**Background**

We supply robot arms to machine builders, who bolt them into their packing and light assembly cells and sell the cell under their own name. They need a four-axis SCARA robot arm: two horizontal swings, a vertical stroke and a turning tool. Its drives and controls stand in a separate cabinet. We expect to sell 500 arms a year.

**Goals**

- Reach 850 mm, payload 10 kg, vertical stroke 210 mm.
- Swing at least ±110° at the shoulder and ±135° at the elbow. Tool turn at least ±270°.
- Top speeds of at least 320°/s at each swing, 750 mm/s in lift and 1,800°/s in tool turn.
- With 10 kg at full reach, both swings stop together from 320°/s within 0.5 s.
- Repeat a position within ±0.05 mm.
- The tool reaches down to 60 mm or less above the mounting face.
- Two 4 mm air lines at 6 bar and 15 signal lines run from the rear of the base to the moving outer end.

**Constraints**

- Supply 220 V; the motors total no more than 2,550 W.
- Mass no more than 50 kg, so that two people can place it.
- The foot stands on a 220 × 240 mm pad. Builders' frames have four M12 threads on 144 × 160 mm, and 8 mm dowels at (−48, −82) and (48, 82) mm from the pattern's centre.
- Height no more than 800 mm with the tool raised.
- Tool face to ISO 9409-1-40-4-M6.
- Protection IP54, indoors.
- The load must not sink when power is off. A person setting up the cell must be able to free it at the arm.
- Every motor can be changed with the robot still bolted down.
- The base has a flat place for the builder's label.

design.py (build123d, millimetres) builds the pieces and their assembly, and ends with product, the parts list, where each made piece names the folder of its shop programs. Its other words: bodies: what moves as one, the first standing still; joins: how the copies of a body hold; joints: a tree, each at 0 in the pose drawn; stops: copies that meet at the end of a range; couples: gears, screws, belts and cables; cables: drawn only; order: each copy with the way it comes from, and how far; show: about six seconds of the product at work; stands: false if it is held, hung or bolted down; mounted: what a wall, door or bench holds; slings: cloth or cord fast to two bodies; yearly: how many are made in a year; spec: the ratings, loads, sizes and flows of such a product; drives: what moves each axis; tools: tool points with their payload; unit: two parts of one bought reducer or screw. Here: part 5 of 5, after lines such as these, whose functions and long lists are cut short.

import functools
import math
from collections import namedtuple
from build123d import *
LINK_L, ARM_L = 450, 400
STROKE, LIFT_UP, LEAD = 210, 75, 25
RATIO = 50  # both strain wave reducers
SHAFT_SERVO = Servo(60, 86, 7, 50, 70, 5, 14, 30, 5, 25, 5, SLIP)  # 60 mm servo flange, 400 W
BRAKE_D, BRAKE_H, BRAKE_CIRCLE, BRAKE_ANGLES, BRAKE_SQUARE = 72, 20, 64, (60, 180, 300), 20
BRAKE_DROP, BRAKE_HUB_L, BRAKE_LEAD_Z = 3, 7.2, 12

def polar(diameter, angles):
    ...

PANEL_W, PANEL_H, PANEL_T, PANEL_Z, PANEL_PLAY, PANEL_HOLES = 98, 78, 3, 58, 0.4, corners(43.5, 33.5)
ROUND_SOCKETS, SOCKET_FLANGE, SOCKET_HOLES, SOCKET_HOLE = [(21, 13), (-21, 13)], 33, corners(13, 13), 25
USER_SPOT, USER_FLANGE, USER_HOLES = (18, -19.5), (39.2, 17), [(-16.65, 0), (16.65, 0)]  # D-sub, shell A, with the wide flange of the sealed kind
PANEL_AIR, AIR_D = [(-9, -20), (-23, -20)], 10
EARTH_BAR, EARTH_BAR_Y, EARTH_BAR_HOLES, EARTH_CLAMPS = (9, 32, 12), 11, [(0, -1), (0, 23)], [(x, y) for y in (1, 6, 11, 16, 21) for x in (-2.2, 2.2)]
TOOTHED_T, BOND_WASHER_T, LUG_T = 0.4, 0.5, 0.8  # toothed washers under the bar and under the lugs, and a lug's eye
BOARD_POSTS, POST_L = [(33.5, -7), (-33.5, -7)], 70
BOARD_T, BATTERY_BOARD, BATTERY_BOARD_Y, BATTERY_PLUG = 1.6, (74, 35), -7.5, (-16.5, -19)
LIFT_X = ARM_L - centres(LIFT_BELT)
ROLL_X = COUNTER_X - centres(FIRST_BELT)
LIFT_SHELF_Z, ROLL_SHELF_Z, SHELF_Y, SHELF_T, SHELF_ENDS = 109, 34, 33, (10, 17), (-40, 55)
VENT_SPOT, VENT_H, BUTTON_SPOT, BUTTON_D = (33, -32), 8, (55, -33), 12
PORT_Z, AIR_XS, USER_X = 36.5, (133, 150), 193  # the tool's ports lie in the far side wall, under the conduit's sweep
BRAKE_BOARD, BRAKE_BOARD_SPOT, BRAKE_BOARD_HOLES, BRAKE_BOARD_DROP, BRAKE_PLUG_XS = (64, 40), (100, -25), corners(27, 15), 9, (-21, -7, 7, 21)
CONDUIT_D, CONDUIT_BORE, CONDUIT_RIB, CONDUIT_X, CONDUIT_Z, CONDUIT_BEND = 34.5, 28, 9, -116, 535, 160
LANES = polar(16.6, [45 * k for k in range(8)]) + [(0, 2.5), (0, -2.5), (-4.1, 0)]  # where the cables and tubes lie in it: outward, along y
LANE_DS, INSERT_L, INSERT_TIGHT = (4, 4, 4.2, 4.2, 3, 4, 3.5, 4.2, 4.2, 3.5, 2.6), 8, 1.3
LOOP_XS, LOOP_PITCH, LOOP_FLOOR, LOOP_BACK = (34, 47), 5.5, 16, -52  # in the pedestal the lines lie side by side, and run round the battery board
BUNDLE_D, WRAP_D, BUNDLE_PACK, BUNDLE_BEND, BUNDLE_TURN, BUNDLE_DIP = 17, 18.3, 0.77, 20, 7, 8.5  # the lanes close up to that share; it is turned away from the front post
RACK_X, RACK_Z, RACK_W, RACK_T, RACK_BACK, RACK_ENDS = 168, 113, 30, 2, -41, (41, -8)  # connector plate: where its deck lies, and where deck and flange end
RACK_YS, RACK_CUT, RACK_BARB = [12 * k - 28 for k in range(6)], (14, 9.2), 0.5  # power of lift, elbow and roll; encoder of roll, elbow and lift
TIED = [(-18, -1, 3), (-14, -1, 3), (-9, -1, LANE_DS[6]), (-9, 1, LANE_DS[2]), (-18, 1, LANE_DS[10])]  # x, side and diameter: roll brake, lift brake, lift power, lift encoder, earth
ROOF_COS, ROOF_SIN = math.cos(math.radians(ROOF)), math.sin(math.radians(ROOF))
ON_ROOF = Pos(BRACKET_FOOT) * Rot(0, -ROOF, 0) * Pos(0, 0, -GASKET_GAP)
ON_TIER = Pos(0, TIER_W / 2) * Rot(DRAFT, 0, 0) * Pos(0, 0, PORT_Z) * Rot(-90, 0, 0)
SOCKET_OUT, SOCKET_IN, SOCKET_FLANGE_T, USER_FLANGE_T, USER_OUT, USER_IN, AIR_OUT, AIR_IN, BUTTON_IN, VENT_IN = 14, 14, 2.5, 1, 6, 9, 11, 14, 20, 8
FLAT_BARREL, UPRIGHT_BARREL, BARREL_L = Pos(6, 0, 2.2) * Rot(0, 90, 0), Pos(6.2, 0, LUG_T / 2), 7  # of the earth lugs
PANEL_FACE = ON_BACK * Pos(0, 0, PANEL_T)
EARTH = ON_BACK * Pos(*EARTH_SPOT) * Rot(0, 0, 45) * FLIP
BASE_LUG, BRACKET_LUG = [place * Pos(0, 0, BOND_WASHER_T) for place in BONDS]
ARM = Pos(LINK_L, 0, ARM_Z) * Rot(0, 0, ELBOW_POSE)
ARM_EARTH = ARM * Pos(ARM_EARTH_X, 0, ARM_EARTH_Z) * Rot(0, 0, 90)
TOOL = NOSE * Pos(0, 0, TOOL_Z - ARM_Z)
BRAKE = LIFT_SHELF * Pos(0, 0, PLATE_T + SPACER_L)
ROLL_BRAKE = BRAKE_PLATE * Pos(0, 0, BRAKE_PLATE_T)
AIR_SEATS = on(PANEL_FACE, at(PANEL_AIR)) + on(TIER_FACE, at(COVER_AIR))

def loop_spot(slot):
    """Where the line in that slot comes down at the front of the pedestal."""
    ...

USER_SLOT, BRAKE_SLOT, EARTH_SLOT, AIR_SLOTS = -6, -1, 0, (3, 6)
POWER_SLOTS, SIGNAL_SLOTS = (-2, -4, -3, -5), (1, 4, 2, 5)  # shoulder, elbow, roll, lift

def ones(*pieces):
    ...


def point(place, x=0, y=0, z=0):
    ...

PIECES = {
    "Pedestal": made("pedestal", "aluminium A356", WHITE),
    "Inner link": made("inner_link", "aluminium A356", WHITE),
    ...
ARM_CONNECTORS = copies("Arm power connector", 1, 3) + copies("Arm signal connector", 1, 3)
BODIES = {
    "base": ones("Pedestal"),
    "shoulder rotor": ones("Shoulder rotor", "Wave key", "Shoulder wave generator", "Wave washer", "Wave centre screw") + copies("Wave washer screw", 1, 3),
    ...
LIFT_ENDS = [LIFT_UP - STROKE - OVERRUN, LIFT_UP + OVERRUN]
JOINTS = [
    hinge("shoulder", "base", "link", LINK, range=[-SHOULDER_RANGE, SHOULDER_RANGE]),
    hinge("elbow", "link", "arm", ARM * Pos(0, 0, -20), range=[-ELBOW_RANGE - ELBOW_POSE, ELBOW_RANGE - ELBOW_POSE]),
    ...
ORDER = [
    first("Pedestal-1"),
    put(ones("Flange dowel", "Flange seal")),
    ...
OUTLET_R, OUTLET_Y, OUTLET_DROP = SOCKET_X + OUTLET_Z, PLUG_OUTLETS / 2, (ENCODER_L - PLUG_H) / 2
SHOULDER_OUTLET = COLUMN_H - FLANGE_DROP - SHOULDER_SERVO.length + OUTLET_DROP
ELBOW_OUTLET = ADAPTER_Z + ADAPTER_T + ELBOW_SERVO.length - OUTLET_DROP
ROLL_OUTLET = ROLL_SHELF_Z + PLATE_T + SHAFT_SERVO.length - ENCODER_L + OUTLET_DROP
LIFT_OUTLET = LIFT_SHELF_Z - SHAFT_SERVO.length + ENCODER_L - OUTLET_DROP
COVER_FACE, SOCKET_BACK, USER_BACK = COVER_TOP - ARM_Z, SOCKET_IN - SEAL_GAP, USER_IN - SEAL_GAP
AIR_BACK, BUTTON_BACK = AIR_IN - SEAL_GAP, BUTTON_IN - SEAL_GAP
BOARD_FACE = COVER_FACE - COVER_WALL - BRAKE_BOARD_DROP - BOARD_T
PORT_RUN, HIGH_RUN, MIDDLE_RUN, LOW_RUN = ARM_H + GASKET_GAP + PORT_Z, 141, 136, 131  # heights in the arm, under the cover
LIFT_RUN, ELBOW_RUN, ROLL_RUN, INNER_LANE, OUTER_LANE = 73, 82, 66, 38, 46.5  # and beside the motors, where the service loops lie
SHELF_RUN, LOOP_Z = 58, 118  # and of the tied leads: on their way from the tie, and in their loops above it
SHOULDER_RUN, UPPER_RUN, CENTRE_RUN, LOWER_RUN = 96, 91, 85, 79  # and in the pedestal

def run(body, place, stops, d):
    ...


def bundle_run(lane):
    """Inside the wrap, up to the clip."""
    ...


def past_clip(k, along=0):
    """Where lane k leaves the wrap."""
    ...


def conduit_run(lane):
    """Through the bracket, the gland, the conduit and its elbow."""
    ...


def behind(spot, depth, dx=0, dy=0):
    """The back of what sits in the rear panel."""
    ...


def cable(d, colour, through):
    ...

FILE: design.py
def base_loop(slot, level, end):
    """From the rear panel under the battery board, up the front of the pedestal and back along a level."""
    x, y = loop_spot(slot)
    rise = [(LOOP_BACK, y, end[2]), (LOOP_BACK, y, LOOP_FLOOR)] if end[2] > PANEL_Z else [(LOOP_BACK - 2, y, end[2]), (LOOP_BACK + 14, y, LOOP_FLOOR)]
    return [end, (end[0] + 7, *end[1:]), *rise, (x, y, LOOP_FLOOR), (x, y, level), (10, y, level)]


def harness(k, colour, slot, level, end, stops, ahead=6):
    """From the rear panel round its loop, up lane k of the conduit and through the clip in the outer arm; so far ahead of that it turns to the stops."""
    lane, d = LANES[k], LANE_DS[k]
    duct = point(ON_ROOF, -lane[0], lane[1])
    entry = point(ON_ROOF, -lane[0], lane[1], (level - duct[2]) / ROOF_COS)
    in_arm = [past_clip(k), past_clip(k, ahead), *stops] if ahead else [past_clip(k), *stops]
    return cable(d, colour, run("base", Location(), [*base_loop(slot, level, end), entry, duct], d) + conduit_run(lane) + bundle_run(lane) + run("arm", ARM, in_arm, d))


def motor_line(k, colour, slot, level, end, seat_k, lead):
    """On through its connector on the plate, and along the motor's own lead."""
    spot, side = (RACK_X, RACK_YS[seat_k]), 1 if seat_k > 2 else -1
    low, *stops = lead
    return harness(k, colour, slot, level, end, [(*spot, past_clip(k)[2]), (*spot, low), *[(x, side * y, z) for x, y, z in stops]])


def shoulder_lead(d, colour, side, slot, end):
    turn = (-OUTLET_R, side * OUTLET_Y)
    return cable(d, colour, run("base", Location(), [*base_loop(slot, SHOULDER_RUN, end), (*turn, SHOULDER_RUN), (*turn, SHOULDER_OUTLET)], d))


def hang(spots, start, floor, end):
    """A service loop: down at one spot and up at the other."""
    down, up = spots
    return [(*down, start), (*down, floor), (*up, floor), (*up, end)]


def tie_spot(k):
    """Where lead k comes down through the tie."""
    x, side, d = TIED[k]
    return ROLL_X + x, side * (SHAFT_SERVO.frame + d) / 2


def hairpin(x, y, r, k):
    """A service loop that lies toward the elbow: round its turn, and back to the tie."""
    return [(x, y, LOOP_Z + r), (x, y, LOOP_Z - r), (*tie_spot(k), LOOP_Z - r)]


# A motor's lead: the height to which it drops from the plate, then its way to the plug; power on -y, encoder on +y
ELBOW_LEAD = [ELBOW_RUN, (RACK_X - 18, INNER_LANE, ELBOW_RUN), (-15, INNER_LANE, HIGH_RUN), (-OUTLET_R, OUTLET_Y, HIGH_RUN), (-OUTLET_R, OUTLET_Y, ELBOW_OUTLET)]
ROLL_LEAD = [ROLL_RUN, (RACK_X - 12, INNER_LANE, ROLL_RUN), (ROLL_X - OUTLET_R, INNER_LANE, ROLL_RUN), (ROLL_X - OUTLET_R, OUTLET_Y, ROLL_RUN), (ROLL_X - OUTLET_R, OUTLET_Y, ROLL_OUTLET)]
LIFT_LEAD = [LIFT_RUN, *hang([(138, 34), tie_spot(3)], LIFT_RUN, LOOP_Z, SHELF_RUN), (148, 33, SHELF_RUN), (LIFT_X - OUTLET_R, OUTLET_Y, SHELF_RUN), (LIFT_X - OUTLET_R, OUTLET_Y, LIFT_OUTLET)]


def to_port(k, x, back):
    """Straight on from the clip, and square into a port in the cover's side."""
    (x0, y0, z0), end = past_clip(k), point(ON_TIER, x, 0, -back)
    return [(x, y0 + (x - x0) * math.tan(math.radians(BUNDLE_TURN)), z0), (x, end[1], PORT_RUN)]


def to_board(plug, level):
    spot = (BRAKE_BOARD_SPOT[0] + BRAKE_PLUG_XS[plug], BRAKE_BOARD_SPOT[1])
    return [(*spot, level), (*spot, BOARD_FACE)]


def coil_lead(plug, loop, level, along, brake, angle):
    """From the brake board through a loop and down through the tie; then without slack along the near wall to a brake."""
    near, end = [point(ARM.inverse() * brake, *polar(d, [angle])[0], BRAKE_LEAD_Z) for d in (BRAKE_D + 28, BRAKE_D)]
    stops = [*to_board(plug, loop[0][2])[::-1], *loop, (*loop[-1][:2], level), *[(x, -OUTER_LANE, z) for x, z in along], near, end]
    return cable(3, "black", run("arm", ARM, stops, 3))


def panel_lead(d, colour, stops):
    return cable(d, colour, run("base", PANEL_FACE, stops, d))


def bond_wire(stops, clamp):
    """From a lug in the pedestal, with slack for the rear panel, to the earth bar."""
    return cable(2.6, EARTHED, run("base", Location(), [*stops, *[behind(EARTH_CLAMPS[clamp], BAR_BACK + out) for out in (11, 0)]], 2.6))


POWER, SIGNAL = [functools.partial(behind, spot, SOCKET_BACK) for spot in ROUND_SOCKETS]
AIR = [behind(spot, AIR_BACK) for spot in PANEL_AIR]
BAR_BACK, EARTHED = PANEL_T + TOOTHED_T + EARTH_BAR[2], "#9ac43c"
LUG_WIRE = [point(ARM.inverse() * ARM_EARTH, x, 0, 2.2) for x in (22, 13)]
BASE_WIRE, BRACKET_WIRE = [[point(lug * barrel, z=BARREL_L + z) for z in (0, 12)] for lug, barrel in ((BASE_LUG, FLAT_BARREL), (BRACKET_LUG, UPRIGHT_BARREL))]
STUD_WIRE = [point(PANEL_FACE.inverse() * EARTH, x, 0, 2.2) for x in (13, 23)]

# Supply rails. The cabinet is left out; the cables end at the two round sockets of the rear panel.
#   220 V three-phase PWM, one servo drive a motor: shoulder 6.6 A, elbow 4.8 A, lift 2.8 A (8.4 A peak), roll 2.8 A. Three drives are set below their motors' peak, to suit the gearing:
#     shoulder 15.2 A (7.3 N m x 51 x 0.75 = 280 N m), elbow 6.8 A (3.4 N m x 50 x 0.75 = 127 N m), roll 6 A (20 N m). These limits hold in a jam too.
#     In braking the reducers' friction adds to the motors' torque, so there the shoulder is held to 8.5 A and the elbow to 3.8 A.
#   24 V DC, the cabinet's supply, its 0 V earthed: 0.42 A for each of the two brakes; a 2 A fuse in the cabinet guards each of the two live cores
#   5 V DC, each servo drive's encoder port: 0.2 A an encoder
#   3.6 V, the lithium cell on the battery board: 0.1 mA, it keeps the four encoders' turn counts while the 5 V is off
# The harness has no sheathed cables: each line is a loose lay of high-flex, torsion-rated 600 V ETFE cores, which slide over each other in the elbow.
#   Cores of 1, 0.75, 0.5, 0.35 and 0.14 mm2 are 1.8, 1.6, 1.4, 1.2 and 0.85 mm thick; the elbow bends them to 8 diameters or more.
#   The gland's swivel twists it 111 degrees at most, along the conduit. The elbow's twists it 165 degrees, over the 140 mm of wrapped bundle between its bend and the clip;
#   the outer lanes lengthen by 1.2 mm there, which the bundle's dip gives. The loops in the pedestal let the rear panel come out 150 mm.
#   Those in the arm are too short to reach a belt. They let the top cover rise 100 mm, which gives room to unplug them, and frees it of the lowered shaft.
# What reaches what.
#   Shoulder, elbow, lift, roll motor: drives 1 to 4, power socket, orange lines of 4 x 1, 4 x 0.75, 4 x 0.5 and 4 x 0.5 mm2 (three phases and earth), power connectors, motor plugs
#   Power socket: two contacts a phase for shoulder and elbow (26 A), one for lift and roll (13 A), three for the brakes and two for earth, 23 in all
#   Their absolute encoders: encoder ports 1 to 4, encoder socket, green lines of three pairs of 0.14 mm2 in a spiral shield (5 V, data, battery), signal connectors, the same plugs
#   Battery board: grey 8-core lead to the battery pairs at the back of the encoder socket
#   Lift and roll brakes: the brake output switches the live side; power socket, black 3 x 0.35 mm2 line (output, button feed, 0 V), a small connector that fits no other line, brake board, a 2-core lead to each coil.
#     A short to 0 V or to the frame blows the fuse, and both brakes close.
#   Release button: 2-core lead to the brake board, where it joins its feed to the coils; the cabinet makes that feed live only in set-up mode
#   Overload: each drive limits its motor's current and trips on heating (I2t); a 20 A breaker guards the cabinet's 220 V feed
#     On a fault or a power cut the drives' dynamic brake relays short the motors' windings through resistors.
#   Earth: power socket, earth bar on the rear panel; from there the earth core of each motor's line, and green and yellow wires of 1.5 mm2 to the panel's stud
#     and to lugs on bare metal in the pedestal, under the conduit bracket and in the outer arm. The inner link holds nothing live.
#   For the tool: grey line of 15 x 0.14 mm2 between the two D-sub sockets, and two blue 4 mm air tubes between the unions
CABLES = [
    shoulder_lead(4.4, "orange", -1, POWER_SLOTS[0], POWER(-3, -4)),
    shoulder_lead(4.2, "green", 1, SIGNAL_SLOTS[0], SIGNAL(7.5, 0)),
    motor_line(5, "orange", POWER_SLOTS[1], UPPER_RUN, POWER(3.5, -5.5), 1, ELBOW_LEAD),
    motor_line(3, "green", SIGNAL_SLOTS[1], UPPER_RUN, SIGNAL(-1, -5), 4, ELBOW_LEAD),
    motor_line(9, "orange", POWER_SLOTS[2], CENTRE_RUN, POWER(0, 2), 2, ROLL_LEAD),
    motor_line(8, "green", SIGNAL_SLOTS[2], CENTRE_RUN, SIGNAL(4, -5.5), 3, ROLL_LEAD),
    motor_line(6, "orange", POWER_SLOTS[3], CENTRE_RUN, POWER(6.5, 0), 0, LIFT_LEAD),
    motor_line(2, "green", SIGNAL_SLOTS[3], CENTRE_RUN, SIGNAL(-7, 1), 5, LIFT_LEAD),
    harness(4, "black", BRAKE_SLOT, UPPER_RUN + 1, POWER(-8, 1), [(140, 12, LOW_RUN), (140, -14, LOW_RUN), (92, -14, LOW_RUN), *to_board(0, LOW_RUN)], 4),
    harness(7, "grey", USER_SLOT, LOWER_RUN, behind(USER_SPOT, USER_BACK), to_port(7, USER_X, USER_BACK), 0),
    harness(0, "blue", AIR_SLOTS[0], LOWER_RUN, AIR[0], to_port(0, AIR_XS[1], AIR_BACK), 0),
    harness(1, "blue", AIR_SLOTS[1], LOWER_RUN, AIR[1], to_port(1, AIR_XS[0], AIR_BACK), 0),
    harness(10, EARTHED, EARTH_SLOT, CENTRE_RUN + 3, behind(EARTH_CLAMPS[4], BAR_BACK),
            [(148, 15, LOW_RUN), (146, INNER_LANE, LOW_RUN), *hairpin(78, 32, 10, 4), (*tie_spot(4), LIFT_RUN), (76, 31, ROLL_SHELF_Z + 12), *LUG_WIRE], 7),
    cable(3, "black", run("arm", ARM, [(*BUTTON_SPOT, COVER_FACE - BUTTON_BACK), (*BUTTON_SPOT, MIDDLE_RUN), (80, -INNER_LANE, MIDDLE_RUN), *to_board(1, MIDDLE_RUN)], 3)),
    coil_lead(2, hairpin(42, -33, 14, 0), 72, [(135, 75)], ROLL_BRAKE, 248),
    coil_lead(3, hairpin(50, -33, 10, 1), 78, [(118, 82), (186, LOW_RUN)], BRAKE, 215),
    panel_lead(3.5, "grey", [(*BATTERY_PLUG, -PANEL_T - POST_L), (*BATTERY_PLUG, -48), (BATTERY_PLUG[0], 20, -48), (-19, 20, -SOCKET_BACK)]),
    panel_lead(2.6, EARTHED, [*STUD_WIRE, (*STUD_WIRE[1][:2], -27), (*EARTH_CLAMPS[1], -27), (*EARTH_CLAMPS[1], -BAR_BACK)]),
    panel_lead(2.6, EARTHED, [(21, 21, -SOCKET_BACK), (21, 21, -25), (*EARTH_CLAMPS[9], -25), (*EARTH_CLAMPS[9], -BAR_BACK)]),
    bond_wire([*BASE_WIRE, *hang([(-18, -50), (-40, -44)], BASE_WIRE[0][2], 100, 59), (-66, -30, 59)], 3),
    bond_wire([*BRACKET_WIRE, *hang([(-32, 48), (-8, 50)], 97, 40, 85), (-68, 22, 85)], 8),
]


def pose(shoulder, elbow, **more):
    """The conduit turns its two fittings toward each other."""
    angle = math.radians(shoulder)
    gland = round(math.degrees(math.atan2(LINK_L * math.sin(angle), LINK_L * math.cos(angle) - CONDUIT_X)))
    return {"shoulder": shoulder, "elbow": elbow, "gland": gland, "swivel": gland - shoulder - elbow, **more}


product = {
    "name": "Four-axis SCARA robot, 850 mm, 10 kg",
    "yearly": 500,
    "pieces": PIECES,
    "bodies": BODIES,
    "joins": [  # all screws and plugs in metal also get a locking compound, which seals the threads that run through a wall
        *[[f"Bearing inner ring-{k}", "Countershaft-1", "press"] for k in (1, 2)],
        ["Flange dowel-1", "Pedestal-1", "press"],
        ["Gland insert-1", "Gland base-1", "press"],
        *[[f"Stop buffer-{k}", "Shoulder flange-1" if k < 3 else "Elbow stop-1", "glue"] for k in (1, 2, 3, 4)],
        ["Stop ring-1", "Lift pulley-1", "glue"],
        ["Stop ring-2", "Roll pulley-1", "glue"],
        ["Thrust washer-1", "Stop ring-1", "glue"],
        ["Tool flange-1", "Shaft-1", "clamp"],
        ["P-clip liner-1", "Harness wrap-1", "clamp"],
        ["Cable tie-1", "Shaft motor-1", "tie"],
        *[[name, "Connector plate-1", "snap"] for name in ARM_CONNECTORS],
        ["Conduit-1", "Conduit gland-1", "snap"],  # its other end snaps into the elbow, which is another body
    ],
    "joints": JOINTS,
    "stops": [
        {"joint": "lift", "at": LIFT_ENDS[1], "between": ["Tool flange-1", "Stop ring-2"]},
        {"joint": "lift", "at": LIFT_ENDS[0], "between": ["Top collar-1", "Thrust washer-1"]},
    ],
    "couples": [
        {"follows": "shoulder rotor", "drive": "shoulder", "ratio": RATIO + 1, "between": ["Shoulder wave generator-1", "Shoulder circular spline-1"], "unit": True},
        {"follows": "elbow rotor", "drive": "elbow", "ratio": RATIO, "between": ["Elbow wave generator-1", "Elbow flexspline-1"], "unit": True},
        {"follows": "countershaft", "drive": "roll", "between": ["Counter pulley-1", "Roll pulley-1"], "belt": "Second roll belt-1"},
        {"follows": "roll rotor", "drive": "countershaft", "between": ["Roll motor pulley-1", "Bell pulley-1"], "belt": "First roll belt-1"},
        {"follows": "screw nut", "drive": "lift", "ratio": -360 / LEAD, "between": ["Screw nut-1", "Shaft-1"], "unit": True},
        {"follows": "lift rotor", "drive": "screw nut", "between": ["Lift motor pulley-1", "Lift pulley-1"], "belt": "Lift belt-1"},
    ],
    "drives": [  # the speeds are each axis's own best; the controller slows a move until every joint stays within its peak torque
        {"joint": "shoulder", "by": ones("Shoulder motor", "Shoulder rotor"), "rated": 99, "peak": 281, "speed": 390},  # the reducer's ratings
        {"joint": "elbow", "by": ones("Elbow motor", "Elbow rotor"), "rated": 51, "peak": 127, "speed": 390},
        {"joint": "lift", "by": ["Shaft motor-2", "Shaft rotor-2"], "rated": 400, "peak": 1200, "speed": 868, "brake": True, "with": "roll"},
        {"joint": "roll", "by": ones("Shaft motor", "Shaft rotor"), "rated": 9.5, "peak": 20, "speed": 2212, "brake": True},  # peak: the second belt's 420 N of working pull
    ],
    "tools": [{"on": "Tool flange-1", "at": point(TOOL), "payload_kg": 10}],
    "slings": [["Conduit-1", "gland", "swivel"]],  # a stiff hose that bows as its ends come nearer
    "cables": CABLES,
    "order": ORDER,
    "show": [
        {"move": pose(40, 70, lift=60, roll=-110), "seconds": 1.2},
        {"move": {"lift": -125}, "seconds": 0.6},
        {"move": {"lift": 60}, "seconds": 0.6},
        {"move": pose(-45, -85, roll=270), "seconds": 1.6},
        {"move": {"lift": -125}, "seconds": 0.6},
        {"move": {"lift": 60}, "seconds": 0.6},
        {"move": pose(0, 0, lift=0, roll=0), "seconds": 1.2},
    ],
    "stands": False,
    "mounted": ["Pedestal-1"],
    "spec": {"grams": 45000, "volts": 220, "watts": 2550, "ip": 54, "mates": [["Tool flange-1", "ISO 9409-1-40-4-M6"]],
             "flows": [{"of": "air", "bar": 6, "in": point(inlet, z=AIR_OUT - 1), "out": point(outlet, z=AIR_OUT - 1), "bore": 2.5}
                       for inlet, outlet in zip(AIR_SEATS[:2], reversed(AIR_SEATS[2:]))]},  # the tool's two air lines, rear panel to top cover; its valves are the user's
}
